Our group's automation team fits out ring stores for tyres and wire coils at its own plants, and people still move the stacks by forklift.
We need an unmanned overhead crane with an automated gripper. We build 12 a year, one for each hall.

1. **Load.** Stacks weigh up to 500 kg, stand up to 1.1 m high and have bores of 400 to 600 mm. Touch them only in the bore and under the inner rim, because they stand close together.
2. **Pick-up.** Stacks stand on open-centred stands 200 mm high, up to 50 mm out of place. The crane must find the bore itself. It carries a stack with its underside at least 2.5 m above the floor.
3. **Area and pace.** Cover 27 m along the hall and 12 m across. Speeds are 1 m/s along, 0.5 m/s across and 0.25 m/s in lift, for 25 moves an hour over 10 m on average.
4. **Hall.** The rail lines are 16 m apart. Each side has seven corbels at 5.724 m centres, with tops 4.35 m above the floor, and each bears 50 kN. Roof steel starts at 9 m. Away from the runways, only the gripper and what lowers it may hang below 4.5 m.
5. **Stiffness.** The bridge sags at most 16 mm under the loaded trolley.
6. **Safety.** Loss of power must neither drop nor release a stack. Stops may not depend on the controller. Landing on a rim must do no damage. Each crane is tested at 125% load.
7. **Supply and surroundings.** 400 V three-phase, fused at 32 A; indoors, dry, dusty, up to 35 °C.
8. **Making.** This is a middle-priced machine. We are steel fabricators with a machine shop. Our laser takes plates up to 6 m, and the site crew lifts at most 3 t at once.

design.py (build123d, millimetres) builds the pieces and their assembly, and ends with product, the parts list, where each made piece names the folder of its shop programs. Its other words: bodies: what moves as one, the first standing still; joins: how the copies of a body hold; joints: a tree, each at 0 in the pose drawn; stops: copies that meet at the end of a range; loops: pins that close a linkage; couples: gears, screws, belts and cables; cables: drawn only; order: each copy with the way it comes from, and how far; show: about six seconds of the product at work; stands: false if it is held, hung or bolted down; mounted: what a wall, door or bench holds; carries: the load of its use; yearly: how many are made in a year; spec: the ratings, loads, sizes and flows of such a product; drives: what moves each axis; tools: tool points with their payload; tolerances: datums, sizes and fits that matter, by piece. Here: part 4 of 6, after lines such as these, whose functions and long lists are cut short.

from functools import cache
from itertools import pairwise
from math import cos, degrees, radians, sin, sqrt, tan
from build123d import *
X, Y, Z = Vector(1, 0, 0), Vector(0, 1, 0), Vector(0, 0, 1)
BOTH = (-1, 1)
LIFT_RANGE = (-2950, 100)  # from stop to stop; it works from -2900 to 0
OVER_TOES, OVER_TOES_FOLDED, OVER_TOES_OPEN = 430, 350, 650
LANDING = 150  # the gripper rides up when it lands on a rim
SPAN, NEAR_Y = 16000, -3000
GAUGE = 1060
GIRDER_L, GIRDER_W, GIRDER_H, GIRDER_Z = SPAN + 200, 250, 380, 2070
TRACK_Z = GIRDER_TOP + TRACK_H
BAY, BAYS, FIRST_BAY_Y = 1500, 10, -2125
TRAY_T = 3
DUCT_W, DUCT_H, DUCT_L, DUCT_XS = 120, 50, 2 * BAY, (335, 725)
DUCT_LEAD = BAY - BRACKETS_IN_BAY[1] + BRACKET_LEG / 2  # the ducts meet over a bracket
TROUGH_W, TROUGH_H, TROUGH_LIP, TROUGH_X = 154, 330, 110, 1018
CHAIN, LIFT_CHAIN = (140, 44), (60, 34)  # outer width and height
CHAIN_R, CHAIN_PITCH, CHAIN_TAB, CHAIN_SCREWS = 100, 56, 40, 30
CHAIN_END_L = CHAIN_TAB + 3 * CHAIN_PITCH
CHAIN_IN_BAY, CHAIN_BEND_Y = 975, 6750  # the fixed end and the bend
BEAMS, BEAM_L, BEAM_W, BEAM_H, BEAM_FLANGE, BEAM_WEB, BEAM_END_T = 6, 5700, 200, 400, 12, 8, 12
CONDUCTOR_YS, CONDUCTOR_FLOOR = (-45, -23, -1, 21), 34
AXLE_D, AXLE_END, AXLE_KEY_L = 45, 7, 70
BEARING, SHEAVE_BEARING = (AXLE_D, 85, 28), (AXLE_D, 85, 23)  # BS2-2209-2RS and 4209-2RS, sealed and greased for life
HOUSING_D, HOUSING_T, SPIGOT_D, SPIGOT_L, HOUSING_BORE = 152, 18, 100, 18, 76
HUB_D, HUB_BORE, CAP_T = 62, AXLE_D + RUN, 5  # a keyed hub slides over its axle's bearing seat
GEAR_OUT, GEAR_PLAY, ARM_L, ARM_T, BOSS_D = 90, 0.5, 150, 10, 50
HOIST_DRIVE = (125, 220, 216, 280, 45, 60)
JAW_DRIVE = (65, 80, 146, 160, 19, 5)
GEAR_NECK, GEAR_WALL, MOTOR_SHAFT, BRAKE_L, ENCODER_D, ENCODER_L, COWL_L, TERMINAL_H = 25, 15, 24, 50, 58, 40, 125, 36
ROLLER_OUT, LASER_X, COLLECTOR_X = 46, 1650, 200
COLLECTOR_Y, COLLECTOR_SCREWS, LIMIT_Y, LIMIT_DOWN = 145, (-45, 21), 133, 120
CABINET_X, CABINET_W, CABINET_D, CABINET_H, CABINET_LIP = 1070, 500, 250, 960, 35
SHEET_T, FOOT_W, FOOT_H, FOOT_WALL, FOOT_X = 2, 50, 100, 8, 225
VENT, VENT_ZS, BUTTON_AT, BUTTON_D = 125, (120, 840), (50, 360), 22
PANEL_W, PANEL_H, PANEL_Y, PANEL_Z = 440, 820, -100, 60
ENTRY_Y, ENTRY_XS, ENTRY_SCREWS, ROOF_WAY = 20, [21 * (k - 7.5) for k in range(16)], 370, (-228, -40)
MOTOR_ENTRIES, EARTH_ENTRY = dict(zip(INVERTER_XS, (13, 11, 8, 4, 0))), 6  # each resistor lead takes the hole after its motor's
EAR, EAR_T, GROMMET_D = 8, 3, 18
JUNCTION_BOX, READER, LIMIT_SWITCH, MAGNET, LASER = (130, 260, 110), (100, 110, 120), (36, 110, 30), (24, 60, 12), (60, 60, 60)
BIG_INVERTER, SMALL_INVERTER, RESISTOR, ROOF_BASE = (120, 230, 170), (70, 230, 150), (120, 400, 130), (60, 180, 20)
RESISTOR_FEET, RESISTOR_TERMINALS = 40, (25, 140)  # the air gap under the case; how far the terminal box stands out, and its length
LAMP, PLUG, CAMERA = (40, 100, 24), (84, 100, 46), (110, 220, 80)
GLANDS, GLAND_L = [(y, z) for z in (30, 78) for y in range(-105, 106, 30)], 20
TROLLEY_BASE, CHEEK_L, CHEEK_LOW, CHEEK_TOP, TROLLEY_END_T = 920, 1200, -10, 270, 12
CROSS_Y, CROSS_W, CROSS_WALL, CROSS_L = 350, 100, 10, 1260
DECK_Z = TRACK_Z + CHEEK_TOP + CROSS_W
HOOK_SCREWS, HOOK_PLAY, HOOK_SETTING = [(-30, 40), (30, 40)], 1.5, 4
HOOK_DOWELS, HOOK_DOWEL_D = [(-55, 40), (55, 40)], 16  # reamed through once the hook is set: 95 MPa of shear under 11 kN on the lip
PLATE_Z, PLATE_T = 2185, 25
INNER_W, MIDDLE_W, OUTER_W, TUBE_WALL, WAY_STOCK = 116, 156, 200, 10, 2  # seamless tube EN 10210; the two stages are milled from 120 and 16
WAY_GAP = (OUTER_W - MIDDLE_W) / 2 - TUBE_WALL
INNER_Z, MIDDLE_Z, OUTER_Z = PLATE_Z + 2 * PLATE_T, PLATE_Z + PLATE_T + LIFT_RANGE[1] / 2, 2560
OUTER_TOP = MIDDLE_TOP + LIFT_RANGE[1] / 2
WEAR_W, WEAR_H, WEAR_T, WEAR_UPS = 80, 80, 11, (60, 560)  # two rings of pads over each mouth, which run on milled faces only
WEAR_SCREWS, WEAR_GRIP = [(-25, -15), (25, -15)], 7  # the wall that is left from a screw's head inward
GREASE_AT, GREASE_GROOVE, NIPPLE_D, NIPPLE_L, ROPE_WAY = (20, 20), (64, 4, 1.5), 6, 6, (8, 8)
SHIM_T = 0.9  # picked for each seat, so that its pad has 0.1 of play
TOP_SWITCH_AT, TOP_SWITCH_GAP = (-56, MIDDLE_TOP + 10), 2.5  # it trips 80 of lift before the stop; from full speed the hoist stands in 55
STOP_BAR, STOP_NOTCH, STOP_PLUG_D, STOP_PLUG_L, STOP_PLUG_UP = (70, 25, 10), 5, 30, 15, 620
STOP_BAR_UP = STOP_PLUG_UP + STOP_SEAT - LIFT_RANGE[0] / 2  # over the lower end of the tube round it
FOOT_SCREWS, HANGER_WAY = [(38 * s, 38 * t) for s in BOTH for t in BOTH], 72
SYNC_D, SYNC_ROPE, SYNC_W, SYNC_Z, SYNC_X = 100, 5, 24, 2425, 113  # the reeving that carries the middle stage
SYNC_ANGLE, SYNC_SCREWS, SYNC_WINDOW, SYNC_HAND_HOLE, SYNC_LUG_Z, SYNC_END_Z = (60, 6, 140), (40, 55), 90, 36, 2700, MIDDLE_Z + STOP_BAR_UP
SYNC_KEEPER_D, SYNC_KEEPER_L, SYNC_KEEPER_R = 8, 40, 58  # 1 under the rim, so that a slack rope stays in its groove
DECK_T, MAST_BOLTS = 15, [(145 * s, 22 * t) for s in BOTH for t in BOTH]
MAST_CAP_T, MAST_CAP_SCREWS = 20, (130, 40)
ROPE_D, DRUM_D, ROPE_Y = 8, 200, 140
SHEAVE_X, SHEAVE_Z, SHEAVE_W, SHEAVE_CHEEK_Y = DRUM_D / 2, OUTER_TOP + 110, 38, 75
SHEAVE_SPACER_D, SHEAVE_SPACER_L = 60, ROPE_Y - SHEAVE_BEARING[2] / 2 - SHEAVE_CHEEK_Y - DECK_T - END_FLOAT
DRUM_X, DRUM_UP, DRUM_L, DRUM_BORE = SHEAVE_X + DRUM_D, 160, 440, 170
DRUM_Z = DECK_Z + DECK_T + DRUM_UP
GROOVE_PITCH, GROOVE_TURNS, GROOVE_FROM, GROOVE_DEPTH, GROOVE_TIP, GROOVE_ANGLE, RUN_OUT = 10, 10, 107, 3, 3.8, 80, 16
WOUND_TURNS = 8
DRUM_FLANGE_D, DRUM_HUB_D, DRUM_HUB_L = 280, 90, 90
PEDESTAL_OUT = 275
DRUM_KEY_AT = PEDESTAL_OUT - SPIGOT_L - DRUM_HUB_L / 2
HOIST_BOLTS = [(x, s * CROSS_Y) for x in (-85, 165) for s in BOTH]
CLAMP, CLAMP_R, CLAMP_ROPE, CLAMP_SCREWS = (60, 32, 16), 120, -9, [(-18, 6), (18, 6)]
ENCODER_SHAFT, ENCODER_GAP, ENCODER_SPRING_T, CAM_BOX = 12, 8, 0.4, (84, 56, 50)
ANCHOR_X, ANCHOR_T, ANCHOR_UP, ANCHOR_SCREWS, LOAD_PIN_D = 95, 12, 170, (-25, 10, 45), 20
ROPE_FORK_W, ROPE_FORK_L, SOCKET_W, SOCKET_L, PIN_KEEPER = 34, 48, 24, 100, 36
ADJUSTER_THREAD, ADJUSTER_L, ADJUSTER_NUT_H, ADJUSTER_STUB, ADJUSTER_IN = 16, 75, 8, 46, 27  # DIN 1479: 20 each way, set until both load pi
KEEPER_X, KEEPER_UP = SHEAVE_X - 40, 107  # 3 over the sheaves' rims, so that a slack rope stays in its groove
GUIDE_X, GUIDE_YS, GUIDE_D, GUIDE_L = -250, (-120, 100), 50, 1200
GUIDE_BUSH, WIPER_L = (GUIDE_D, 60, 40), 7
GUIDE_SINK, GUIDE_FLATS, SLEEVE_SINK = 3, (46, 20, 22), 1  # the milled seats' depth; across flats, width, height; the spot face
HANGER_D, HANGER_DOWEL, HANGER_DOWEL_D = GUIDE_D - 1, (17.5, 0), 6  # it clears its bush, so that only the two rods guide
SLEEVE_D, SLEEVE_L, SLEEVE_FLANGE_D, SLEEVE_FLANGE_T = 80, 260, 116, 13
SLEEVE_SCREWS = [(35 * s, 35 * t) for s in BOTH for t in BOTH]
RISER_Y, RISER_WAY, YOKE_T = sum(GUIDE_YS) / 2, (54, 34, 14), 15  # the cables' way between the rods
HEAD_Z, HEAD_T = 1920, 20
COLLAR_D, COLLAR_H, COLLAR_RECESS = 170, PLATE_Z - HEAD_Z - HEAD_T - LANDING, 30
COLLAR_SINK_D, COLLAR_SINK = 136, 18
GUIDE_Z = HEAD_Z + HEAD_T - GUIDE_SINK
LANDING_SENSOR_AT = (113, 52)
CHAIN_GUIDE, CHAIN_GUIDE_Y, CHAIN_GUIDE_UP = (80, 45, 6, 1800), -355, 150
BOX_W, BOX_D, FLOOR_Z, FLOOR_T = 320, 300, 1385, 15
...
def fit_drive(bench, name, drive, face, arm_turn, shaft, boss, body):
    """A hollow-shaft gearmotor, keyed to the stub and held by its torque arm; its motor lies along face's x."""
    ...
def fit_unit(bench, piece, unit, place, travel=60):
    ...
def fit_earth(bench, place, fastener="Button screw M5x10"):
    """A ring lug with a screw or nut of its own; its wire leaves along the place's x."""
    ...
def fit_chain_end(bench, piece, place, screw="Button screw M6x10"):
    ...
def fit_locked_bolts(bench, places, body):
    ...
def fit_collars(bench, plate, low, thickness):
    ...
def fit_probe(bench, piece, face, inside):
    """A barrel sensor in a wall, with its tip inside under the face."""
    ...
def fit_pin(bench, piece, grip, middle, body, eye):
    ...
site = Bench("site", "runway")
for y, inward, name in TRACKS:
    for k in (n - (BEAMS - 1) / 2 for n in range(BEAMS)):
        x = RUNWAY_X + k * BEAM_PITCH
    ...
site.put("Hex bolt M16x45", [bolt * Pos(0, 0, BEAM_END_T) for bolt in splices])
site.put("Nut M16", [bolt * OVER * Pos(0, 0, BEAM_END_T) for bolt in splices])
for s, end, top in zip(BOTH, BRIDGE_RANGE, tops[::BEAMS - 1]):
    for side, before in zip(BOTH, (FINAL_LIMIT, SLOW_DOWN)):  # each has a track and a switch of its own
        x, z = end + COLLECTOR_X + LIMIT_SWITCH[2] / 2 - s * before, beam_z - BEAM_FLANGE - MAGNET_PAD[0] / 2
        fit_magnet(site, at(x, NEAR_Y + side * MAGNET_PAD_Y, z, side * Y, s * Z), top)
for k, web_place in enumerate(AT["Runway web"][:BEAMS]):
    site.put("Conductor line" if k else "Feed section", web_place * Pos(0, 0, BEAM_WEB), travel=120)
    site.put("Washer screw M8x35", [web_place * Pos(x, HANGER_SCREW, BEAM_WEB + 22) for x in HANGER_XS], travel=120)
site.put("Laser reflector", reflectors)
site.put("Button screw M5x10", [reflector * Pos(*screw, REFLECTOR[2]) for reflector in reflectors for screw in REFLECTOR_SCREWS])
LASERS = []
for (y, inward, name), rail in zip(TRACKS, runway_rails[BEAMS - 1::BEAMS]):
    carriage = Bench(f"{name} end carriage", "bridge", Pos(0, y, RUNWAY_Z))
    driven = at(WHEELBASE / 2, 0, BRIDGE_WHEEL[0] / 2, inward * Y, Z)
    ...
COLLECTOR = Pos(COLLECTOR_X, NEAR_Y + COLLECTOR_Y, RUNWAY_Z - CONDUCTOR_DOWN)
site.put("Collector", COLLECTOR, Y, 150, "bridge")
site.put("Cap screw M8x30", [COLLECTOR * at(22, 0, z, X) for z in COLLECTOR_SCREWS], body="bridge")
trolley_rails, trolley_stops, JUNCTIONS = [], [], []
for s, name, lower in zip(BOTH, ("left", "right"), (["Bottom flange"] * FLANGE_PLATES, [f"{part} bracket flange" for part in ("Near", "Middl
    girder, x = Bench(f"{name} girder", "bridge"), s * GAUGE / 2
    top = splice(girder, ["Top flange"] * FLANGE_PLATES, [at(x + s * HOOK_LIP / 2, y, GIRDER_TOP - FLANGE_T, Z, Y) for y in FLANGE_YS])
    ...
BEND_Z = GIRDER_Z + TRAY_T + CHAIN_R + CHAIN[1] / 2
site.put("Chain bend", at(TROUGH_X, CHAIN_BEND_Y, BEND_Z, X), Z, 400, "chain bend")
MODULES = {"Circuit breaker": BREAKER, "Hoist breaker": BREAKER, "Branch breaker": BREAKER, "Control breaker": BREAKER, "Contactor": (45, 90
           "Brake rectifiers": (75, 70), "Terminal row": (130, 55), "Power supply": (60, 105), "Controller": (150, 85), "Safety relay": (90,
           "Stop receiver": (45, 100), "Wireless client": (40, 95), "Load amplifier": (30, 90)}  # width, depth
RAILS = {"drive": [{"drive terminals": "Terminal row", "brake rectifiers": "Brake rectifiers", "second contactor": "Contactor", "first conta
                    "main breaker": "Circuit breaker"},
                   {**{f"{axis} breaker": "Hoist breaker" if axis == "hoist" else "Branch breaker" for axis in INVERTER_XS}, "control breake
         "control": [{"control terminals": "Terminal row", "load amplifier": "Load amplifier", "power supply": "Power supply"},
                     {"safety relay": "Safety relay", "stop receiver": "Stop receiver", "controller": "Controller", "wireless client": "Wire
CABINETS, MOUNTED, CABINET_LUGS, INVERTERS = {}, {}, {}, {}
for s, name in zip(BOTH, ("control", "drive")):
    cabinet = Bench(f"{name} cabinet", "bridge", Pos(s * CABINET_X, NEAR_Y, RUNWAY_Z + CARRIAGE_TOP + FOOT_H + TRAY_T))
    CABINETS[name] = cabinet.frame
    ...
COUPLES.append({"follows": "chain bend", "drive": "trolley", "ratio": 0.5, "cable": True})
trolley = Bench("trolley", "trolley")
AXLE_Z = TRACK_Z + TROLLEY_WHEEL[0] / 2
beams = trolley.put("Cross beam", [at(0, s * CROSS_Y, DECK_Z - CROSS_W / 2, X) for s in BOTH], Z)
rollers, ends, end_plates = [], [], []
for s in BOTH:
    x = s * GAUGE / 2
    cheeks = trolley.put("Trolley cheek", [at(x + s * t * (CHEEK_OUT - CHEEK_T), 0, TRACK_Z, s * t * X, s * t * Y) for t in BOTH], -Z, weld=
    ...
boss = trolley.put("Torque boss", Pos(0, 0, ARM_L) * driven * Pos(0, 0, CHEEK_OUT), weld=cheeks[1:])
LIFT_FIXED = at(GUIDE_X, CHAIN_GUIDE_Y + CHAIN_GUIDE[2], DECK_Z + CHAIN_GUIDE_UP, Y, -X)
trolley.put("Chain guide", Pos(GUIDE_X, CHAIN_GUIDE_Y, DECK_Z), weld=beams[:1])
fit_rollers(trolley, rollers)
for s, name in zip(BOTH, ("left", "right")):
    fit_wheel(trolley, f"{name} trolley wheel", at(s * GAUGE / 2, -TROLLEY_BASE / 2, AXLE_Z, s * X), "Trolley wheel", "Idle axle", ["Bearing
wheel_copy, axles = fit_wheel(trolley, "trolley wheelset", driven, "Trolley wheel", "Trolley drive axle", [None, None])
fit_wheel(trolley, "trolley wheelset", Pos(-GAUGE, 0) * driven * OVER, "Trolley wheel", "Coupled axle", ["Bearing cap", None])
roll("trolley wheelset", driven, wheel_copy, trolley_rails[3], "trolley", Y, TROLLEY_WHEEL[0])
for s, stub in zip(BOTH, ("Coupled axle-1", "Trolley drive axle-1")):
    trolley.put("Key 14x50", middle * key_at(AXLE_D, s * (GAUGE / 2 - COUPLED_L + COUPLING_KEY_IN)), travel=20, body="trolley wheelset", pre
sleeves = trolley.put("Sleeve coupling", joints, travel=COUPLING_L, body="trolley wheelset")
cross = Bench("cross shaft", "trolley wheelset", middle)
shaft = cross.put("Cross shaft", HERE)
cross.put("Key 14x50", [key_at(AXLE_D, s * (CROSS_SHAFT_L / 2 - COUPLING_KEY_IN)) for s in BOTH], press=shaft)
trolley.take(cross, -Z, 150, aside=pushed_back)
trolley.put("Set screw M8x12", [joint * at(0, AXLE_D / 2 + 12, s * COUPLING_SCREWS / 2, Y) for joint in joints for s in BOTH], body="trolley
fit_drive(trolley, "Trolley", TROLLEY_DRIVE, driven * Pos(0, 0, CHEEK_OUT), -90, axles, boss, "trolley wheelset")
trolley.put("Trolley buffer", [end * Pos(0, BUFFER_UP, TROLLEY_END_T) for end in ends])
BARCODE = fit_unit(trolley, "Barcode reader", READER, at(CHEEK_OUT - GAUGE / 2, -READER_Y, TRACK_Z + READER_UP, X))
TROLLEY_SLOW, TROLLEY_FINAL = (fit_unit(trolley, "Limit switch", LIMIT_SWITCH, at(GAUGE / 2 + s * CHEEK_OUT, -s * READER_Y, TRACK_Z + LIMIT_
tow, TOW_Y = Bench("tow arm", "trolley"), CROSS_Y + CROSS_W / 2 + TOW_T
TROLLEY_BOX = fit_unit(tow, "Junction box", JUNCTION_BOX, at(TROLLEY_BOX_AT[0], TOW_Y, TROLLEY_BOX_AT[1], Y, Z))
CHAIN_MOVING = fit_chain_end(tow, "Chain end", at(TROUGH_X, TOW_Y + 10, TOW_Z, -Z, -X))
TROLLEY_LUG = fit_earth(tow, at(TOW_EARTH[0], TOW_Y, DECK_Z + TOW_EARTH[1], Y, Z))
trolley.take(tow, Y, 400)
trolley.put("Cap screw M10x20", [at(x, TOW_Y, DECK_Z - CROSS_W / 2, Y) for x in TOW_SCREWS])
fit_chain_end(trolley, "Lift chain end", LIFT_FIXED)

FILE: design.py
# ---- Telescopic column: each stage goes in from the top and lands with its stop bars on the next one's stop plugs
slide("lift", "trolley", "column", [0, 0, OUTER_Z], Z, LIFT_RANGE)
slide("middle stage", "column", "middle stage", [0, 0, MIDDLE_Z], Z, [-z / 2 for z in reversed(LIFT_RANGE)])
COUPLES.append({"follows": "middle stage", "drive": "lift", "ratio": -0.5, "cable": True})


def fit_guides(stage, tube, guided, mouth, rope_pad="Guide pad"):
    """Stop plugs, pads and nipples in the tube round a stage of the width guided. The pads go in from the mouth, the upper ring first."""
    inside = guided + 2 * WAY_GAP
    stage.put("Stop plug", tube_faces(inside - 2 * STOP_BAR[2], mouth + STOP_PLUG_UP)[1::2], weld=tube)
    for up, first in zip(reversed(WEAR_UPS), (rope_pad, "Guide pad")):
        faces = tube_faces(inside, mouth + up)
        pads = [face * Pos(0, 0, -SHIM_T - WEAR_T) for face in faces]
        stage.put("Pad shim", [face * Pos(0, 0, -SHIM_T) for face in faces], -Z, up + WEAR_H)
        stage.put(first, pads[:1], -Z, up + WEAR_H)
        stage.put("Guide pad", pads[1:], -Z, up + WEAR_H)
        stage.put("Sunk screw M8x16", wear_screws([face * Pos(0, 0, WEAR_GRIP) for face in faces]))
        stage.put("Grease nipple", [face * Pos(*GREASE_AT, WEAR_GRIP) for face in faces], travel=20, press=tube)


inner = Bench("inner stage", "column")
tube = inner.put("Inner tube", Pos(0, 0, INNER_Z))
inner.put("Column foot", Pos(0, 0, INNER_Z - PLATE_T), -Z, weld=tube)
inner.put("Stop bar", tube_faces(INNER_W, MIDDLE_Z + STOP_BAR_UP)[1::2] + tube_faces(INNER_W, SYNC_END_Z)[:1], weld=tube)
inner.put("Rope ferrule", Pos(SYNC_X - SYNC_D / 2, 0, SYNC_END_Z + STOP_BAR[1] / 2), X)
stage = Bench("middle stage", "middle stage")
tube = stage.put("Middle tube", Pos(0, 0, MIDDLE_Z))
stage.put("Stop bar", tube_faces(MIDDLE_W, OUTER_Z + STOP_BAR_UP)[1::2], weld=tube)
fit_guides(stage, tube, INNER_W, MIDDLE_Z, "Rope way pad")
stage.take(inner, Z, 2600)
mast = Bench("mast", "trolley")
tube = mast.put("Outer tube", Pos(0, 0, OUTER_Z))
wings = mast.put("Mast wing", tube_faces(OUTER_W, DECK_Z + DECK_T)[::2], weld=tube)
mast.put("Mast foot", [Pos(0, s * CROSS_Y, DECK_Z) for s in BOTH], -Z, weld=wings)
mast.put("Mast ear", [at(s * OUTER_W / 2, 0, OUTER_TOP - MAST_CAP_T, Z, s * X) for s in BOTH], weld=tube)
mast.put("Stage rope lug", Pos(OUTER_W / 2, 0, SYNC_LUG_Z), X, weld=tube)
fit_guides(mast, tube, MIDDLE_W, OUTER_Z)
mast.take(stage, Z, 2600)
TOP_SWITCH = fit_probe(mast, "Top switch", at(TOP_SWITCH_AT[0], OUTER_W / 2, TOP_SWITCH_AT[1], Y), (OUTER_W - MIDDLE_W) / 2 - TOP_SWITCH_GAP)
SYNC_EYE = Pos(SYNC_X + SYNC_D / 2, 0, SYNC_LUG_Z)
tensioner = Bench("stage rope's terminal", "trolley", SYNC_EYE)
tensioner.put("Rope terminal", HERE)
tensioner.put("Nut M10", Pos(0, 0, -NUTS[10][1]))
mast.take(tensioner, -Z, 60)
mast.put("Nut M10", SYNC_EYE * Pos(0, 0, ARM_T))  # this nut sets the middle stage's height, and the lower one locks it
sync = at(SYNC_X, 0, SYNC_Z, Y)
mast.put("Stage sheave", sync, X, body="stage sheave")
angles = mast.put("Sheave angle", [at(MIDDLE_W / 2, s * (FORK_W / 2 - SYNC_ANGLE[1]), SYNC_Z, s * Z) for s in BOTH], X, 100, "middle stage")
mast.put("Cap screw M8x16", [at(MIDDLE_W / 2 + SYNC_ANGLE[1], s * SYNC_SCREWS[0], SYNC_Z + t * SYNC_SCREWS[1], X) for s in BOTH for t in BOTH], body="middle stage")
fit_pin(mast, "Link pin", FORK_W, sync, "middle stage", angles[1:])
mast.put("Dowel 8x40", at(SYNC_X, -SYNC_KEEPER_L / 2, SYNC_Z - SYNC_KEEPER_R, Y), body="middle stage", press=angles)
hinge("stage sheave", "middle stage", sync)
head = Bench("mast head", "trolley")
cap = head.put("Mast cap", Pos(0, 0, OUTER_TOP))
cheeks = head.put("Sheave cheek", [at(SHEAVE_X, y, SHEAVE_Z, -Y) for y in (-SHEAVE_CHEEK_Y, SHEAVE_CHEEK_Y + DECK_T)], Z, weld=cap)
head.put("Rope keeper", at(KEEPER_X, 0, SHEAVE_Z, X), Z, 200, weld=cap)
shaft = head.put("Sheave axle", at(SHEAVE_X, 0, SHEAVE_Z, -Y), travel=300, press=cheeks)  # a transition fit, which spacers and circlips locate

for s, name in zip(BOTH, ("front sheave", "rear sheave")):
    centre = at(SHEAVE_X, s * ROPE_Y, SHEAVE_Z, s * Y)
    seat = centre * Pos(0, 0, -SHEAVE_BEARING[2] / 2)
    sheave = Bench(name, name)
    rim = sheave.put("Rope sheave", centre)
    join_pairs("press", sheave.unit([("Sheave bearing inner", seat, "trolley"), ("Sheave bearing outer", seat)], s * Y, 60), shaft + rim)
    sheave.put("Bore circlip", seat * Pos(0, 0, SHEAVE_BEARING[2]), snap=rim)
    head.put("Sheave spacer", seat * Pos(0, 0, -SHEAVE_SPACER_L), travel=80)
    head.take(sheave, s * Y, 80)
    head.put("Circlip 45", seat * Pos(0, 0, SHEAVE_BEARING[2]), snap=shaft)
    hinge(name, "trolley", centre)
mast.take(head, Z, 100)
mast.put("Cap screw M12x35", [Pos(x, y, OUTER_TOP + MAST_CAP_T) for x, y in CAP_SCREWS], travel=40)
trolley.take(mast, Z, 2500)
trolley.put("Cap screw M10x25", [Pos(x, s * CROSS_Y + y, DECK_Z + DECK_T) for s in BOTH for x, y in MAST_BOLTS])

# ---- Hoist
drum_place = at(DRUM_X, 0, DRUM_Z, -Y, -X)
drum = Bench("drum", "drum", drum_place)
shell = drum.put("Drum shell", HERE)
for side in (HERE, OVER):
    flange = drum.put("Drum flange", side * Pos(0, 0, DRUM_L / 2) * (HERE if side is HERE else Rot(0, 0, 180)), weld=shell)
    drum.put("Drum hub", side * Pos(0, 0, DRUM_KEY_AT - DRUM_HUB_L / 2), travel=100, weld=flange)
clamps = [at(0, CLAMP_R, s * DRUM_L / 2, -s * Z, -s * X) for s in BOTH]
drum.put("Rope clamp", clamps, Y)
drum.put("Cap screw M8x30", [clamp * Pos(x, y, CLAMP[2]) for clamp in clamps for x, y in CLAMP_SCREWS])
spindle = Bench("drum shaft", "drum", drum_place)
shaft = spindle.put("Drum shaft", HERE)
spindle.put("Key 14x70", [key_at(AXLE_D, s * DRUM_KEY_AT) for s in BOTH], press=shaft)
hoist = Bench("hoist", "trolley")
base = hoist.put("Hoist base", Pos(DRUM_X, 0, DECK_Z))
pedestals = hoist.put("Drum pedestal", [at(DRUM_X, y, DRUM_Z, -Y) for y in (DECK_T - PEDESTAL_OUT, PEDESTAL_OUT)], Z, weld=base)
faces = [drum_place * side * Pos(0, 0, PEDESTAL_OUT) for side in (HERE, OVER)]
boss = hoist.put("Torque boss", Pos(ARM_L, 0) * faces[0], weld=pedestals[:1])
hoist.take(drum, Z, 350)
hoist.take(spindle, -Y, 750)
fit_bearings(hoist, faces, shaft, "drum", (None, "Encoder cap"))
encoder_seat = faces[1] * Pos(0, 0, HOUSING_T + CAP_T)
HEIGHT_ENCODER = encoder_seat * Pos(0, 0, ENCODER_GAP)
*_, hub = hoist.unit([("Stator coupling", encoder_seat), ("Drum encoder", HEIGHT_ENCODER), ("Drum encoder hub", HEIGHT_ENCODER, "drum")], Y, 60)
join("clamp", [hub], shaft)
hoist.put("Button screw M5x8", ears(DRUM_ENCODER, encoder_seat * Pos(0, 0, ENCODER_SPRING_T - EAR_T)))
trolley.take(hoist, X, 900)
trolley.put("Cap screw M10x25", [Pos(DRUM_X + x, y, DECK_Z + DECK_T) for x, y in HOIST_BOLTS])
hinge("drum", "trolley", drum_place)
COUPLES.append({"follows": "drum", "drive": "lift", "ratio": round(degrees(2 / DRUM_D), 4), "cable": True})
fit_drive(trolley, "Hoist", HOIST_DRIVE, faces[0], 180, shaft, boss, "drum")
site.take(trolley, Z, 900)
for (s, t), end, plate in zip([(s, t) for s in BOTH for t in BOTH], ends, end_plates):
    face = t * (CHEEK_L / 2 + TROLLEY_END_T)
    site.put("Anti-lift hook", at(s * GAUGE / 2, face + (s + t) * TROLLEY_END_T / 2, TRACK_Z, -s * Y, s * X), t * Y, body="trolley")
    site.put("Cap screw M12x25", [end * Pos(x, z, 2 * TROLLEY_END_T) for x, z in HOOK_SCREWS], body="trolley")
    site.put("Dowel 16x26", [end * Pos(*dowel) for dowel in HOOK_DOWELS], body="trolley", press=[plate])

# ---- Lifting plate: the gripper hangs by its hanger's head in the collar, and the two rods keep it from turning
slide("landing", "column", "gripper", [0, 0, PLATE_Z], Z, [0, LANDING], holds_by="load")
mount = Bench("lifting plate", "column")
fit_collars(mount, mount.put("Lifting plate", Pos(0, 0, PLATE_Z)), PLATE_Z, PLATE_T)
for k, (x, y) in enumerate(GUIDES):
    guide = Bench(f"rod guide {k + 1}", "column", Pos(x, y, PLATE_Z + SLEEVE_SINK))
    sleeve, mouths = guide.put("Guide sleeve", HERE), [at(0, 0, -SLEEVE_FLANGE_T, -Z), at(z=SLEEVE_L)]
    guide.put("Guide bush", [mouth * Pos(0, 0, -WIPER_L - GUIDE_BUSH[2]) for mouth in mouths], press=sleeve)
    guide.put("Wiper", [mouth * Pos(0, 0, -WIPER_L) for mouth in mouths], press=sleeve)
    mount.take(guide, -Z, 300)
    mount.put("Cap screw M8x30", [at(x + u, y + v, PLATE_Z + SLEEVE_SINK - SLEEVE_FLANGE_T, -Z) for u, v in SLEEVE_SCREWS])
ROPE_ENDS, LOAD_PINS = [], []
for name, face in zip(("front rope end", "rear rope end"), (Pos(0, 0, PLATE_Z) * face for face in ANCHOR_FACES)):
    eye = face * Pos(0, ANCHOR_UP, ANCHOR_T / 2)
    mount.put("Rope anchor", face)
    mount.put("Cap screw M10x30", [face * Pos(x, 0, ANCHOR_T) for x in ANCHOR_SCREWS])
    fork = eye * Rot(-90, 0, 0)
    adjuster = fork * Pos(0, 0, ROPE_FORK_L + ADJUSTER_STUB - ADJUSTER_IN)
    mount.put("Rope fork", fork, body=name)
    mount.put("Left-hand locknut", adjuster * Pos(0, 0, -ADJUSTER_NUT_H), body=name)
    mount.put("Rope adjuster", adjuster, body=name)
    socket = Bench(f"socket of the {name}", name, adjuster * Pos(0, 0, ADJUSTER_L + ADJUSTER_STUB - ADJUSTER_IN))
    socket.put("Wedge socket", HERE)
    socket.put("Thin nut M16", Pos(0, 0, ADJUSTER_IN - ADJUSTER_STUB), -Z)
    mount.take(socket, Z, 60)
    hinge(name, "column", eye, range=[-5, 5], holds_by="load")  # the rope's pull lines it up; with a slack rope it could swing further
    pins = mount.put("Load pin", eye * Pos(0, 0, ROPE_FORK_W / 2))
    mount.put("Button screw M5x20", eye * Pos(0, -PIN_KEEPER, ROPE_FORK_W / 2 + EAR_T))
    mount.put("Circlip 20", eye * OVER * Pos(0, 0, ROPE_FORK_W / 2 + PIN_PLAY), snap=pins)
    ROPE_ENDS.append(point(socket.frame, z=SOCKET_L))
    LOAD_PINS.append(eye * Pos(0, 0, ROPE_FORK_W / 2 + 16))
LANDING_SENSOR = fit_probe(mount, "Landing sensor", Pos(*LANDING_SENSOR_AT, PLATE_Z + PLATE_T), PLATE_T + 10)
mount.put("Sensor nut", at(*LANDING_SENSOR_AT, PLATE_Z, -Z))
hanger = Bench("hanger", "column", Pos(0, 0, PLATE_Z - COLLAR_H))
hanger.put("Guide bush", Pos(0, 0, COLLAR_SINK), -Z, press=hanger.put("Hanger collar", HERE))
hanger.put("Hanger", Pos(0, 0, -LANDING - GUIDE_SINK), travel=260, body="gripper")
site.take(mount, -Z, 400)
site.take(hanger, -Z, 150)
site.put("Cap screw M16x120", [at(x, y, PLATE_Z - COLLAR_H + COLLAR_SINK, -Z) for x, y in FOOT_SCREWS], travel=140, body="column")
YOKE_Z = GUIDE_Z + GUIDE_L
site.put("Guide rod", [Pos(x, y, GUIDE_Z) for x, y in GUIDES], -Z, 1100, "gripper")
lid = Bench("head plate", "gripper")
plate = lid.put("Head plate", Pos(0, 0, HEAD_Z))  # bare in the seats and under the washers
fit_collars(lid, plate, HEAD_Z, HEAD_T)
lid.put("Dowel 6x20", Pos(*HANGER_DOWEL, GUIDE_Z - 11), press=plate)  # keeps the hanger from turning on its bolt
site.take(lid, -Z, 60)
fit_locked_bolts(site, [at(x, y, HEAD_Z, -Z) for x, y in [(0, 0), *GUIDES]], "gripper")
yoke = Bench("yoke", "gripper")
back = RISER_Y + LIFT_CHAIN[1] / 2
LIFT_MOVING = at(GUIDE_X, back, YOKE_Z + YOKE_T + CHAIN_GUIDE_UP, -Y)
plate = yoke.put("Rod yoke", Pos(GUIDE_X, RISER_Y, YOKE_Z))
yoke.put("Moving chain guide", at(GUIDE_X, back + CHAIN_GUIDE[2], YOKE_Z + YOKE_T, Z, -X), weld=plate)  # backs the moving leg: all of it at travel height
fit_chain_end(yoke, "Lift chain end", LIFT_MOVING)
site.take(yoke, Z, 100)
fit_locked_bolts(site, [Pos(x, y, YOKE_Z + YOKE_T) for x, y in GUIDES], "gripper")

# ---- Gripper
slide("jaws", "gripper", "push rod", [0, 0, PIVOT_ZS[1]], Z, ROD_RANGE)
gripper = Bench("gripper", "gripper", Rot(0, 0, JAW_TURN))
SIDES = [Rot(0, 0, 360 / JAWS * k) for k in range(JAWS)]
halves = gripper.put("Rear post half", Pos(0, 0, POST_Z))
halves += gripper.put("Front post half", at(0, 0, POST_Z, Z, -X), -(X + Y).normalized(), weld=halves)
gripper.put("Post flange", Pos(0, 0, POST_TOP) * Rot(0, 0, -JAW_TURN), weld=halves)
pivots = [[side * at(PIVOT_R, 0, z, -Y) for z in PIVOT_ZS] for side in SIDES]
lugs = [gripper.put("Pivot lug", [p * Pos(0, 0, -LINK_T / 2) for p in pair], heading(side, X), weld=[halves[k // 2]]) for k, (side, pair) in enumerate(zip(SIDES, pivots))]
for pair, copies in zip(pivots, lugs):
    join_pairs("press", gripper.put("Link bush", [p * Pos(0, 0, -LINK_BUSH[2] / 2) for p in pair], travel=25), copies)
core = Bench("push rod", "push rod", gripper.frame)
rod = core.put("Push rod", Pos(0, 0, ROD_Z))
core.put("Spider", Pos(0, 0, PIVOT_ZS[0] + RISE), -Z, 450)
for k, z in enumerate(HUB_ZS):
    hub = Bench(f"rod hub {k + 1}", "gripper", gripper.frame * Pos(0, 0, z))
    hub.put("Rod bush", Pos(0, 0, HUB_H / 2 - ROD_BUSH[2]), press=hub.put("Rod hub", HERE))
    core.take(hub, Z if k else -Z, 600)
core.put("Spider", Pos(0, 0, PIVOT_ZS[1] + RISE), travel=150)
core.put("Nut cup", Pos(0, 0, CUP_Z))
core.put("Dowel 8x70", [at(-SPIDER_W / 2, 0, z, X) for z in CROSS_PIN_ZS[:2]], travel=100, press=rod)
core.put("Dowel 8x50", at(-CUP_D / 2, 0, CROSS_PIN_ZS[2], X), travel=100, press=rod)
core.put("Lead nut", Pos(0, 0, CUP_Z + CUP_L))
core.put("Cap screw M6x25", [Pos(0, 0, CUP_Z + CUP_L + NUT_FLANGE_T) * screw for screw in NUT_SCREWS])
gripper.take(core, -Z, 1250)
gripper.put("Hub screw M8x20", [screw for z in HUB_ZS for screw in hub_screws(tube_faces(POST_W, z)[2:])])
JAW_SWITCHES = [fit_probe(gripper, "Jaw switch", at(-POST_W / 2, 0, z, -X), (POST_W - NUT_FLANGE_D) / 2 - JAW_SWITCH_GAP) for z in JAW_SWITCH_ZS]
for k, side in enumerate(SIDES):
    name, out, uppermost = f"jaw {k + 1}", heading(side, X), PIVOT_ZS[-1]
    for level, z in zip(("upper", "lower"), reversed(PIVOT_ZS)):
        long_body, short_body = f"{name} {level} link", f"{name} {level} stay"
        root = side * at(PIVOT_R, 0, z, -Y, Vector(REACH, 0, RISE))
        slider = side * at(PIVOT_R, 0, z + RISE, -Y, Vector(REACH, 0, -RISE))
        knee, tip = slider * Pos(LINK_L / 2, 0), slider * Pos(LINK_L, 0)
        fork = gripper.put("Slider fork", side * at(PIVOT_R, 0, z + RISE, -Y), out, body="push rod")
        gripper.put("Cap screw M10x35", side * at(PIVOT_R - FORK_THROAT, 0, z + RISE, X), body="push rod", travel=90)
        bar = Bench(long_body, long_body, gripper.frame * slider)
        bar.put("Link bush", [Pos(LINK_L * n / 2, 0, -LINK_BUSH[2] / 2) for n in range(3)], press=bar.put("Long link", Pos(0, 0, -LINK_T / 2)))
        gripper.take(bar, out, 100)
        stays = gripper.put("Short link", [root * face * Pos(0, 0, LINK_GAP / 2) for face in (HERE, OVER)], out, 150, short_body)
        for place, body, eye in ((slider, "push rod", fork), (root, short_body, stays), (knee, short_body, stays)):
            fit_pin(gripper, "Link pin", FORK_W, place, body, eye)
        hinge(long_body, "push rod", gripper.frame * slider)
        hinge(short_body, "gripper", gripper.frame * root)
        if z == uppermost:
            hinge(name, long_body, gripper.frame * tip)
        for place, body in [(knee, short_body)] + [(tip, name)] * (z != uppermost):
            LOOPS.append({"between": [long_body, body], "at": numbers(point(gripper.frame * place)), "axis": numbers(heading(gripper.frame * place))})
    jaw = Bench(name, name, gripper.frame * side * Pos(OVER_TOES / 2 - TOE_OUT, 0))
    channel = jaw.put("Jaw", Pos(0, 0, TOE_T))
    jaw.put("Toe rib", [Pos(x, y, TOE_T) for x, y in TOE_SCREWS], -X, weld=channel)
    jaw.put("Toe", HERE, -Z)
    jaw.put("Sunk screw M8x30", [at(x, y, 0, -Z) for x, y in TOE_SCREWS])
    gripper.take(jaw, out, 100)
    for tip in (side * at(PIVOT_R + REACH, 0, z, -Y) for z in PIVOT_ZS):
        gripper.put("Jaw spacer", [tip * face * Pos(0, 0, LINK_GAP / 2) for face in (HERE, OVER)], Z, JAW_L - tip.position.Z + 30, name)
        fit_pin(gripper, "Jaw pin", JAW_W, tip, name, channel)

# ---- Drive box
box = Bench("drive box", "gripper", Pos(0, 0, BOX_Z))
floor = box.put("Box floor", Pos(0, 0, -FLOOR_T))
GRIPPER_LUG = fit_earth(box, at(*BOX_EARTH, 0, Z, -Y))
box.put("Motor pillar", [Pos(x, y) for x, y in PILLARS])
box.put("Cap screw M10x30", [at(x, y, -FLOOR_T, -Z) for x, y in PILLARS])
box.put("Thrust housing", HERE)
for seat in (HERE, Pos(0, 0, THRUST_BEARING[2])):
    box.unit([("Thrust bearing inner", seat, "lead screw"), ("Thrust bearing outer", seat)], Z, 60)
box.put("Thrust cap", Pos(0, 0, 2 * THRUST_BEARING[2]))
box.put("Cap screw M8x50", [Pos(x, y, 2 * THRUST_BEARING[2] + THRUST_CAP_T) for x, y in THRUST_SCREWS])
screw = box.put("Lead screw", HERE, -Z, 120, "lead screw")
box.put("Locknut", Pos(0, 0, 2 * THRUST_BEARING[2]), body="lead screw")
box.put("Key 6x20", key_at(JAW_DRIVE[4], CLUTCH_KEYS[0]), travel=20, body="lead screw", press=screw)
box.put("Claw coupling", Pos(0, 0, CLUTCH_UP), body="lead screw", press=screw)
box.put("Motor plate", Pos(0, 0, PILLAR_H))
box.put("Cap screw M10x30", [Pos(x, y, MOTOR_Z - BOX_Z) for x, y in PILLARS])
hinge("lead screw", "gripper", box.frame)
COUPLES.append({"follows": "lead screw", "drive": "jaws", "ratio": -360 / LEAD, "between": ["Lead screw-1", "Lead nut-1"], "unit": True})
gearmotor, flange = Bench("jaw gearmotor", "gripper", Pos(0, 0, MOTOR_Z)), at(0, 0, JAW_DRIVE[1], Z, -Y)
parts = [("Jaw gear case", HERE), ("Jaw gear output", HERE, "lead screw"), *motor_parts("Jaw", "rotor of lead screw", flange, JAW_DRIVE)]
gear_up(gearmotor, "lead screw", flange, JAW_DRIVE, gearmotor.unit(parts, Z, 100))
gearmotor.put("Key 6x20", key_at(JAW_DRIVE[4], BOX_Z + CLUTCH_KEYS[1] - MOTOR_Z), travel=20, body="lead screw", press=["Jaw gear output-1"])
box.take(gearmotor, Z, 100)
box.put("Cap screw M10x25", [Pos(0, 0, MOTOR_Z + MOTOR_PLATE_T - BOX_Z) * screw for screw in MOTOR_SCREWS], travel=420)
box.put("Box upright", [Pos(x, y) for x, y in UPRIGHTS])
box.put("Cap screw M12x35", [at(x, y, -FLOOR_T, -Z) for x, y in UPRIGHTS])
box.put("Floor grommet", Pos(*SENSOR_WAY, -FLOOR_T), -Z, snap=floor)
fit_unit(box, "Camera", CAMERA, Pos(*CAMERA_AT), 80)
box.take(gripper, -Z, 200)
box.put("Hex bolt M16x30", [Pos(0, 0, POST_TOP - BOX_Z) * screw * OVER for screw in FLANGE_SCREWS], travel=40)
site.take(box, -Z, 100)
covers = Bench("covers", "gripper", box.frame)
covers.steps = site.steps
covers.put("Cap screw M12x35", [Pos(x, y, BOX_H + HEAD_T) for x, y in UPRIGHTS])
walls = tube_faces(2 * UPRIGHT_X + UPRIGHT_W, 0)[::2]
for name, wall in zip(("right panel", "left panel"), walls):
    panel = Bench(name, "gripper", box.frame * wall)
    panel.put("Clinch nut", ears(LAMP, at(0, LAMP_UP, EAR_T, -Z)), press=panel.put("Side panel", HERE))
    covers.take(panel, heading(wall), 60)
covers.put("Button screw M5x10", [wall * Pos(y, z, SHEET_T) for wall in walls for _, y in UPRIGHTS[:2] for z in SIDE_SCREW_ZS])
STATUS_LAMP = fit_unit(covers, "Status lamp", LAMP, walls[0] * Pos(0, LAMP_UP, SHEET_T))
GRIPPER_PLUG = fit_unit(covers, "Gripper plug", PLUG, walls[1] * Pos(0, LAMP_UP, SHEET_T))
for t, piece in zip(BOTH, ("Front cover", "Rear cover")):
    face = at(0, t * (BOX_D / 2 + SHEET_T), 0, t * Y, -t * X)
    for s in BOTH:
        covers.put("Corner cover" if s == t else "Mirrored corner cover", at(s * BOX_W / 2, face.position.Y, COVER_LOW, Z, t * X), t * Y, 15)
    cover = covers.put(piece, face, travel=15)
    covers.put("Cover screw M5x12", [face * Pos(s * UPRIGHT_X, z, SHEET_T) for s in BOTH for z in COVER_SCREW_ZS])
covers.put("Cover grommet", face * Pos(-CAMERA_LEAD[0], CAMERA_LEAD[1], SHEET_T) * OVER, Y, 15, snap=cover)


# ======== Ropes and cables

# Cables are tied to the steelwork along their way and to the combs at the chains' ends; the ties aren't drawn


def lay(d, *corners, finish="black rubber"):
    """A cable through the corners, which are rounded to 4 d; a body's name holds for the corners after it."""
    body, route = None, []
    for corner in corners:
        if isinstance(corner, str):
            body = corner
        else:
            route.append((body, Vector(corner)))
    legs = [b - a for (_, a), (_, b) in zip(route, route[1:])]
    through = [(*route[0], legs[0])]
    for k, (body, corner) in enumerate(route[1:-1]):
        before, after = legs[k], legs[k + 1]
        room = min(before.length * (0.48 if k else 0.95), after.length * (0.48 if k < len(legs) - 2 else 0.95))
        back = min(4 * d * tan(radians(before.get_angle(after)) / 2), room)
        through += [(body, corner - before.normalized() * back, before), (body, corner + after.normalized() * back, after)] if back > 1 else [(body, corner, after)]
    string(d, through + [(*route[-1], legs[-1])], finish)


def string(d, through, finish):
    CABLES.append({"d": d, "finish": finish, "through": [[body, numbers(Vector(p)), numbers(Vector(way).normalized())] for body, p, way in through]})


# Two hoist ropes, 8 mm, 47 kN each: clamp, drum, mast head sheave, wedge socket
for s, end in zip(BOTH, ROPE_ENDS):
    turns = [drum_place * Rot(0, 0, 45 * k) * Pos(DRUM_D / 2, 0, -s * (GROOVE_FROM + GROOVE_PITCH * (GROOVE_TURNS - WOUND_TURNS + k / 8))) for k in range(8 * WOUND_TURNS, -1, -1)]
    clamp = drum_place * Rot(0, 0, 90) * Pos(CLAMP_R + CLAMP_ROPE, -CLAMP[0] / 2, -s * (DRUM_L - ROPE_D) / 2)
    over = [(SHEAVE_X * (1 + cos(a)), SHEAVE_X * sin(a), (-sin(a), 0, cos(a))) for a in map(radians, range(0, 181, 45))]
    string(ROPE_D, [*[("drum", place.position, heading(place, -Y)) for place in [clamp, *turns]], ("trolley", turns[-1].position + Z * DRUM_D, Z),
                    *[("trolley", (x, s * ROPE_Y, SHEAVE_Z + z), way) for x, z, way in over], ("column", end, -Z)], "steel")
# The stage rope, 5 mm: threaded terminal on the outer tube, under the middle stage's sheave, ferrule on the inner tube
string(SYNC_ROPE, [("trolley", point(SYNC_EYE, z=ROPE_TERMINAL[0]), -Z), ("middle stage", (SYNC_X + SYNC_D / 2, 0, SYNC_Z), -Z),
                   ("middle stage", (SYNC_X, 0, SYNC_Z - SYNC_D / 2), -X), ("middle stage", (SYNC_X - SYNC_D / 2, 0, SYNC_Z), Z),
                   ("column", (SYNC_X - SYNC_D / 2, 0, SYNC_END_Z + STOP_BAR[1] / 2 + FERRULE_L), Z)], "steel")

POWER, SIGNAL, WIRE, BAND = 13, 6, 6, 20  # diameters: hybrid motor or bus cable, sensor lead, wire bundle, a chain's side band
FRONT = ENTRY_Y - PANEL_Y  # off the panel, where cables pass in front of the modules


def gland(box_place, k, out):
    """A junction box's gland, and the corner over it."""
    y, z = GLANDS[k]
    return [point(box_place, JUNCTION_BOX[0] / 2 + x, y, z) for x in (GLAND_L, GLAND_L + out)]


def entry(cabinet, k, out, drop=70):
    """Down through a cabinet's floor, and out under its door or its back."""
    return [point(CABINETS[cabinet], ENTRY_XS[k], y, z) for y, z in ((ENTRY_Y, 60), (ENTRY_Y, -drop), (out, -drop))]


def between_cabinets(control, drive, out):
    """From the control cabinet under both girders into the drive cabinet."""
    return [*entry("control", control, out, 84), *entry("drive", drive, out, 84)[::-1]]


def terminal(module, side, x=0, out=40, lift=0):
    """A module's upper (1) or lower (-1) terminal and the corner beyond it; with lift, a further corner so far off the panel."""
    return [point(MOUNTED[module], x, side * (MODULE_H / 2 + y), z) for y, z in [(0, MODULE_TERMINAL), (out, MODULE_TERMINAL)] + [(out, lift)] * bool(lift)]


def outlet(axis, x=0, z=FRONT, side=-1):
    """A plug under or on an inverter, and the corner beyond it."""
    return [point(INVERTERS[axis], x, side * (BIG_INVERTER[1] / 2 + y), z) for y in (0, 45)]


def wire(start, end, *between, d=WIRE):
    lay(d, "bridge", *start, *between, *end[::-1])


def plug(place, out=70, z=0):
    return [point(place, z=z + out), point(place, z=z)]


def lug(place):
    return [place.position, point(place, 25)]


def through_roof(cabinet, shift=0):
    """From the side of the unit on the roof, round and down through the grommet."""
    (x, y), up = ROOF_WAY, CABINET_H + TRAY_T
    corners = ((-ROOF_BASE[0] / 2, y + 95, up + 12), (x - 12, y + 95, up + 12), (x - 12, y + 50, up + 45), (x, y, up + 45), (x, y, up - 45))
    return [point(CABINETS[cabinet], *corner) + Y * shift for corner in corners]


# Rails: 400 V three-phase, 32 A, 6 mm2, from the hall's lockable fused isolator by end feed, conductor line and collector through main switch and
#   main breaker to two contactors in series. Behind them each of the five inverters has its own breaker (hoist 16 A, the others 10 A), its own
#   DC link and its own bank of the brake resistor. 180 V DC, 1 A, from the fused brake rectifiers, also behind the contactors; each inverter
#   switches its motor's brake relay. 24 V, 10 A, from the power supply, whose cable starts at the 6 A control breaker ahead of the contactors;
#   fuse terminals share it out, and a link takes it to the drive cabinet for the inverters' control boards, the fan and the beacon.
# Earth: the conductor line's fourth pole, to the terminal rows; from there a wire to a lug on each cabinet, each door and the bridge, and a core
#   of each hybrid cable to its motor and to the lugs on trolley and drive box.
# Near and far bridge motor (4.7 A): a 7.5 A inverter each, led by the laser at its end, so that the bridge runs square. Hoist motor (8.2 A): the
#   14 A inverter. Trolley and jaw motors (1.8 A): the 4 A inverters. One hybrid cable (4 x 1.5 mm2; brake, thermistor and screened encoder pairs)
#   reaches each motor. An Ethernet line from the controller through all five inverters carries their set points and encoder values.
# Bridge and trolley ramp at 0.3 m/s2: the trolley's driven axle then passes 670 N, of the 760 N that it grips with at worst.
# The bus cable (24 V, Ethernet, sensor cores) joins the control terminals to the trolley's junction box and the gripper's plug. On it hang barcode
#   reader, drum encoder, load pins (to the load amplifier), landing sensor, jaw switches, camera and status lamp. Each laser has its own lead.
# The stop circuit doesn't pass through the controller. Into the safety relay, on two channels each: the fitter's stop button; the stop receiver;
#   the load amplifier's overload and slack rope contacts; the bridge's two limit switches; and, by the limit cable, the trolley's two, the drum
#   encoder's cams and the top switch. The stop receiver opens with the floor's stop buttons, with the gate switch, or when their signal is lost;
#   these, their transmitter and the isolator stand at floor level on the hall's fence
#   Out of the relay, by the stop cable to the drive terminals: both contactor coils, with their feedback, and each inverter's safe torque off and safe speed.
#   A stop, an overload or a final limit drops the contactors, and all brakes close.
# Each magnet throws its own bistable switch, which stays thrown beyond it: the slow switches hold their axis to 0.2 m/s, the final ones stop it.
#   The cams hold the hoist to 50 mm/s over -250 and under -2650, and stop it at 10 and at -2920; the top switch backs them at 20.
#   Under -250 bridge and trolley only creep, with 1.4 kN at most; if the gripper snags, the hooks hold the trolley down.
# Over a work cycle the drive cabinet loses about 300 W, which its fan and walls carry off 12 K over the hall. The brake resistor's 400 W
#   go into the open air between the girders. The crane works inside the hall's fence, which keeps people from its load, jaws and wheels.
DUCT_Z, DUCT_Y, LOW_DROP = GIRDER_Z + TRAY_T + 12, FIRST_BAY_Y - DUCT_LEAD - 60, 92
LOW_Z = CABINETS["control"].position.Z - LOW_DROP
FEED = point(COLLECTOR, 11, 20, -12)
SWITCH, STOP_CONTACTS = (CABINETS[name] * at(CABINET_W / 2 - SHEET_T - CONTACTS_L, *BUTTON_AT, -X, -Y) for name in ("drive", "control"))

# Mains
lay(20, "runway", *[point(AT["Feed section"][0], END_FEED[1] + x, y, CONDUCTOR_FLOOR) for x, y in ((0, -12), (120, -12), (120, -BEAM_H / 2))])
wire([FEED, FEED + Y * 120, (FEED.X, NEAR_Y + 420, FEED.Z)], [point(SWITCH, 0, -y, -20) for y in (32, 100)], *entry("drive", 15, 420, 70)[::-1], d=POWER)
wire(plug(SWITCH, 90)[::-1], terminal("main breaker", 1, out=30), point(MOUNTED["main breaker"], 0, 100, 70))
wire(terminal("main breaker", -1, -10), terminal("first contactor", -1, 10))
wire(terminal("first contactor", 1, out=30, lift=105), terminal("second contactor", -1, 10, 30, 105))
wire(terminal("second contactor", 1, -19, 20), terminal("brake rectifiers", 1, 30, 20))
wire(terminal("main breaker", -1, 15), terminal("control breaker", -1), *[point(MOUNTED["main breaker"], 50, y, MODULE_TERMINAL) for y in (-50, 100)])

# Each inverter's mains, control, brake and resistor leads
for k, axis in enumerate(INVERTERS):
    wire(terminal("second contactor", 1, 7 * k - 11, 30), terminal(f"{axis} breaker", -1))
    wire(terminal(f"{axis} breaker", 1, out=25), outlet(axis, 20, 60))
    wire(terminal("drive terminals", 1, 20 * k - 55, 25, 95), outlet(axis, -20, 95))
    wire(terminal("brake rectifiers", 1, 12 * k - 30, 25, 100), outlet(axis, 0, 100))
    down = entry("drive", MOTOR_ENTRIES[axis] + 1, 10 * k - 210, 80)
    bank = point(BRAKE_RESISTOR, -RESISTOR[0] / 2 - RESISTOR_TERMINALS[0], 50 - 25 * k, down[-1].Z - BRAKE_RESISTOR.position.Z)
    wire(outlet(axis, -20, 135), [bank], *down, (bank.X, down[-1].Y, bank.Z))

# 24 V, fans and earth
wire(terminal("power supply", -1, out=60), terminal("control breaker", 1, out=45, lift=FRONT), *between_cabinets(6, 2, 260), d=10)
wire(terminal("power supply", 1, out=25), terminal("control terminals", 1, 55, 25))
for k, module in enumerate(RAILS["control"][1]):
    wire(terminal("control terminals", 1, 15 * k - 5, 30), terminal(module, -1, MODULES[RAILS["control"][1][module]][0] / 2 - 8))
wire(terminal("control terminals", -1, 60, 25), terminal("load amplifier", -1, out=25))
wire(terminal("control terminals", -1, 20), terminal("drive terminals", -1, 10), *between_cabinets(9, 7, 280), d=10)
wire(terminal("drive terminals", 1, 55, 65), through_roof("drive"), point(CABINETS["drive"], *ROOF_WAY, BUTTON_AT[1]))
for name, (panel_lug, door_lug) in CABINET_LUGS.items():
    wire(terminal(f"{name} terminals", -1, 50, 85), plug(CABINETS[name] * VENTS[0] * Pos(4 - VENT / 2, 0) * OVER, 30, 50)[::-1])
    wire(lug(panel_lug), terminal(f"{name} terminals", -1, -60), d=4)
    wire(lug(door_lug), terminal(f"{name} terminals", -1, -55, 90), point(door_lug, 100, 0, 20), point(door_lug, 100, 0, 150), d=4)
wire(terminal("drive terminals", -1, -40), [BRIDGE_LUG.position], *entry("drive", EARTH_ENTRY, 0, FOOT_H + TRAY_T - EARTH_LUG_END[2])[:2], d=4)

# Set points and radio
wire(terminal("controller", -1, 30, 40, FRONT), outlet("far bridge", 20, 140), *between_cabinets(4, 3, 240))
for axis, following in pairwise(INVERTERS):
    wire(outlet(axis, 20, side=1), outlet(following, -20, side=1))
wire(terminal("load amplifier", 1, 8), terminal("controller", -1, -55))
wire(terminal("controller", 1, 50), terminal("wireless client", 1, -10))
for s, module in zip(BOTH, ("wireless client", "stop receiver")):
    wire(terminal(module, 1, 10, 150), through_roof("control", 1.5 * s), d=WIRE / 2)

# The stop circuit
wire(plug(STOP_CONTACTS, 30)[::-1], terminal("safety relay", -1, -40, 65))
wire(terminal("stop receiver", 1, -10), terminal("safety relay", 1, 20))
wire(terminal("load amplifier", 1, -8), terminal("safety relay", -1, 26))
wire(terminal("safety relay", 1, -10, 70), terminal("controller", 1, -50, 70))  # tells the controller what has tripped
wire(terminal("safety relay", -1, -2, 50, FRONT), terminal("drive terminals", -1, -10), *between_cabinets(13, 10, 300), d=POWER)  # the stop cable
for module, out in (("second contactor", 45), ("first contactor", 55)):  # a coil on each channel
    wire(terminal("drive terminals", -1, 85 - out, out), terminal(module, -1, -12, out))
for s, switch, k in zip(BOTH, (BRIDGE_FINAL, BRIDGE_SLOW), (14, 15)):
    wire(terminal("safety relay", -1, -23 - 6 * s, 40, FRONT), plug(switch, 70, LIMIT_SWITCH[2] + 10)[::-1], *entry("control", k, s * LIMIT_Y, LOW_DROP),
         (COLLECTOR_X + 110, NEAR_Y + s * LIMIT_Y, LOW_Z), d=SIGNAL)

# Lasers and bridge motors
FAR_Y = FIRST_BAY_Y - DUCT_LEAD + BAYS * BAY + 100
lay(SIGNAL, "bridge", *terminal("control terminals", -1, 40), *entry("control", 7, -150, LOW_DROP), (LASER_X, NEAR_Y - 150, LOW_Z), point(LASERS[0], 0, -150, 130), *plug(LASERS[0], 60, LASER[2] + 10))
lay(SIGNAL, "bridge", *terminal("control terminals", -1, 30), *entry("control", 8, 480, LOW_DROP), (DUCT_XS[0], NEAR_Y + 480, LOW_Z), (DUCT_XS[0], DUCT_Y, DUCT_Z),
    (DUCT_XS[0], FAR_Y - 100, DUCT_Z), (DUCT_XS[0], FAR_Y + 100, DUCT_Z + 40), point(LASERS[1], DUCT_XS[0] - LASER_X, 170, 130), point(LASERS[1], 0, 170, 130), *plug(LASERS[1], 60, LASER[2] + 10))
LANES = [DUCT_XS[1] + 18 * (k - 2.5) for k in range(6)]


def along_duct(lane, box_place, k):
    """Along the outer duct, and over into a junction box's gland."""
    x, (mouth, above) = LANES[lane], gland(box_place, k, 50)
    return [(x, DUCT_Y, DUCT_Z), (x, above.Y - 260, DUCT_Z), (x, above.Y - 110, above.Z), above, mouth]


NEAR_SOCKET, FAR_SOCKET = SOCKETS["near drive wheel"], SOCKETS["far drive wheel"]
lay(POWER, "bridge", *outlet("near bridge"), *entry("drive", MOTOR_ENTRIES["near bridge"], 520), point(NEAR_SOCKET, 150, 0, -100), point(NEAR_SOCKET, 150, 0, 70), *plug(NEAR_SOCKET))
lay(POWER, "bridge", *outlet("far bridge"), *entry("drive", MOTOR_ENTRIES["far bridge"], 400), *along_duct(0, JUNCTIONS[1], 15))
lay(POWER, "bridge", *gland(JUNCTIONS[1], 8, 50), point(JUNCTIONS[1], 135, 210, 215), (DUCT_XS[1], JUNCTIONS[1].position.Y + 400, DUCT_Z), (DUCT_XS[1], FAR_Y - 600, DUCT_Z),
    (DUCT_XS[1], FAR_Y - 60, DUCT_Z), (DUCT_XS[1] + 60, FAR_Y + 40, DUCT_Z + 150), point(FAR_SOCKET, -300, -600, 70),
    point(FAR_SOCKET, -300, -300, 70), point(FAR_SOCKET, 0, -200, 70), *plug(FAR_SOCKET))


def trolley_chain(x):
    """The line of the chain in the trough, x off its middle: fixed end, bend, moving end."""
    x, low, high = TROUGH_X + x, BEND_Z - CHAIN_R, BEND_Z + CHAIN_R
    bend = [("chain bend", (x, CHAIN_BEND_Y + CHAIN_R * sin(a), BEND_Z - CHAIN_R * cos(a)), (0, cos(a), sin(a))) for a in map(radians, range(0, 181, 45))]
    return [("bridge", (x, CHAIN_FIXED.position.Y + CHAIN_END_L, low), Y), *bend, ("trolley", (x, CHAIN_MOVING.position.Y + CHAIN_END_L, high), -Y)]


def lift_chain(x):
    """The line of the standing chain, whose bend travels at the middle stage's speed."""
    fixed, moving = (point(place, 0, CHAIN_END_L, LIFT_CHAIN[1] / 2) + X * x for place in (LIFT_FIXED, LIFT_MOVING))
    top, r = fixed.Z - LIFT_RANGE[0] / 2 + CHAIN_PITCH, (moving.Y - fixed.Y) / 2
    bend = [("middle stage", (fixed.X, fixed.Y + r - r * cos(a), top + r * sin(a)), (0, sin(a), cos(a))) for a in map(radians, range(0, 181, 45))]
    return [("trolley", fixed, Z), *bend, ("gripper", moving, -Z)]


def through_chain(before, chain, after):
    """One cable: its corners up to a chain, the chain's line, and its corners beyond."""
    lay(POWER, chain[0][0], *before, chain[0][1])
    string(POWER, chain[1:-1], None)
    lay(POWER, chain[-1][0], chain[-1][1], *after)
    CABLES[-3]["through"] += CABLES[-2]["through"] + CABLES[-1]["through"]
    del CABLES[-2:]


for s in BOTH:
    string(BAND, trolley_chain(s * (CHAIN[0] - BAND) / 2), "black plastic")
    string(POWER, lift_chain(s * (LIFT_CHAIN[0] - POWER) / 2), "black plastic")
SOURCES = [[*terminal("control terminals", -1), *entry("control", 10, 450, LOW_DROP), (LANES[1], NEAR_Y + 450, LOW_Z)],
           [*terminal("safety relay", -1, 14, 50, FRONT), *entry("control", 12, 430, LOW_DROP), (LANES[2], NEAR_Y + 430, LOW_Z)],
           *[[*outlet(axis), *entry("drive", MOTOR_ENTRIES[axis], 420 + 20 * k)] for k, axis in enumerate(("hoist", "trolley", "jaws"))]]
for k, source in enumerate(SOURCES):  # bus cable, limit cable, hoist, trolley, jaws
    lay(POWER, "bridge", *source, *along_duct(k + 1, JUNCTIONS[0], 12 - k))
    chain, leaves, arrives = trolley_chain(15 * k - 20), gland(JUNCTIONS[0], 7 - k, 55 + 15 * k), gland(TROLLEY_BOX, 15 - k, 60 + 20 * k)
    x, low, high = chain[0][1][0], chain[0][1][2], chain[-1][1][2]
    outside = point(AT["Trough grommet"][k], z=-60 - 15 * k)
    through_chain([*leaves, (outside.X, outside.Y, leaves[1].Z), outside, (x, outside.Y, low)], chain,
                  [(x, TOW_Y - 90, high), (x, TOW_Y - 90, arrives[1].Z), *arrives[::-1]])
OVER_DECK = DECK_Z + 420
lay(POWER, "trolley", *gland(TROLLEY_BOX, 5, 50), point(SOCKETS["trolley wheelset"], z=70) + Z * 400, *plug(SOCKETS["trolley wheelset"]))
lay(POWER, "trolley", *gland(TROLLEY_BOX, 4, 60), (580, 200, DECK_Z + 30), (580, -720, DECK_Z + 30), point(SOCKETS["drum"], 120, 0, 70), *plug(SOCKETS["drum"]))
for s, k in zip(BOTH, (8, 9)):  # the encoder, and its cams
    lay(SIGNAL, "trolley", *gland(TROLLEY_BOX, k, 115 + 8 * s), *plug(HEIGHT_ENCODER * Pos(20 * s, 0), 70, ENCODER_L + CAM_BOX[2]))
lay(SIGNAL, "trolley", *gland(TROLLEY_BOX, 0, 40), (340, TOW_Y + 30, DECK_Z + 90), (340, TOW_Y + 10, AXLE_Z + 120), *plug(TROLLEY_SLOW, 70, LIMIT_SWITCH[2] + 10))
lay(SIGNAL, "trolley", *gland(TROLLEY_BOX, 1, 30), (700, 300, DECK_Z + 60), (630, 200, TRACK_Z + CHEEK_TOP - 30), (630, -200, TRACK_Z + CHEEK_TOP - 30),
    point(TROLLEY_FINAL, 0, 100, LIMIT_SWITCH[2] + 50), *plug(TROLLEY_FINAL, 40, LIMIT_SWITCH[2] + 10))
lay(SIGNAL, "trolley", *gland(TROLLEY_BOX, 10, 60), (560, TOW_Y + 50, DECK_Z + 60), (-400, TOW_Y + 10, DECK_Z + 60), (-420, -200, DECK_Z + 20), (-400, -250, AXLE_Z + 150),
    point(BARCODE, 0, 130, READER[2] + 50), *plug(BARCODE, 40, READER[2] + 10))
lay(5, "trolley", *gland(TROLLEY_BOX, 6, 430), (TOP_SWITCH_AT[0], 300, DECK_Z + 490), (TOP_SWITCH_AT[0], OUTER_W / 2 + 5, DECK_Z + 600),
    (TOP_SWITCH_AT[0], OUTER_W / 2 + 5, TOP_SWITCH_AT[1] - 200), *plug(TOP_SWITCH, 40))
lay(4, "trolley", *gland(TROLLEY_BOX, 7, 30), point(TROLLEY_LUG, 108), TROLLEY_LUG.position)
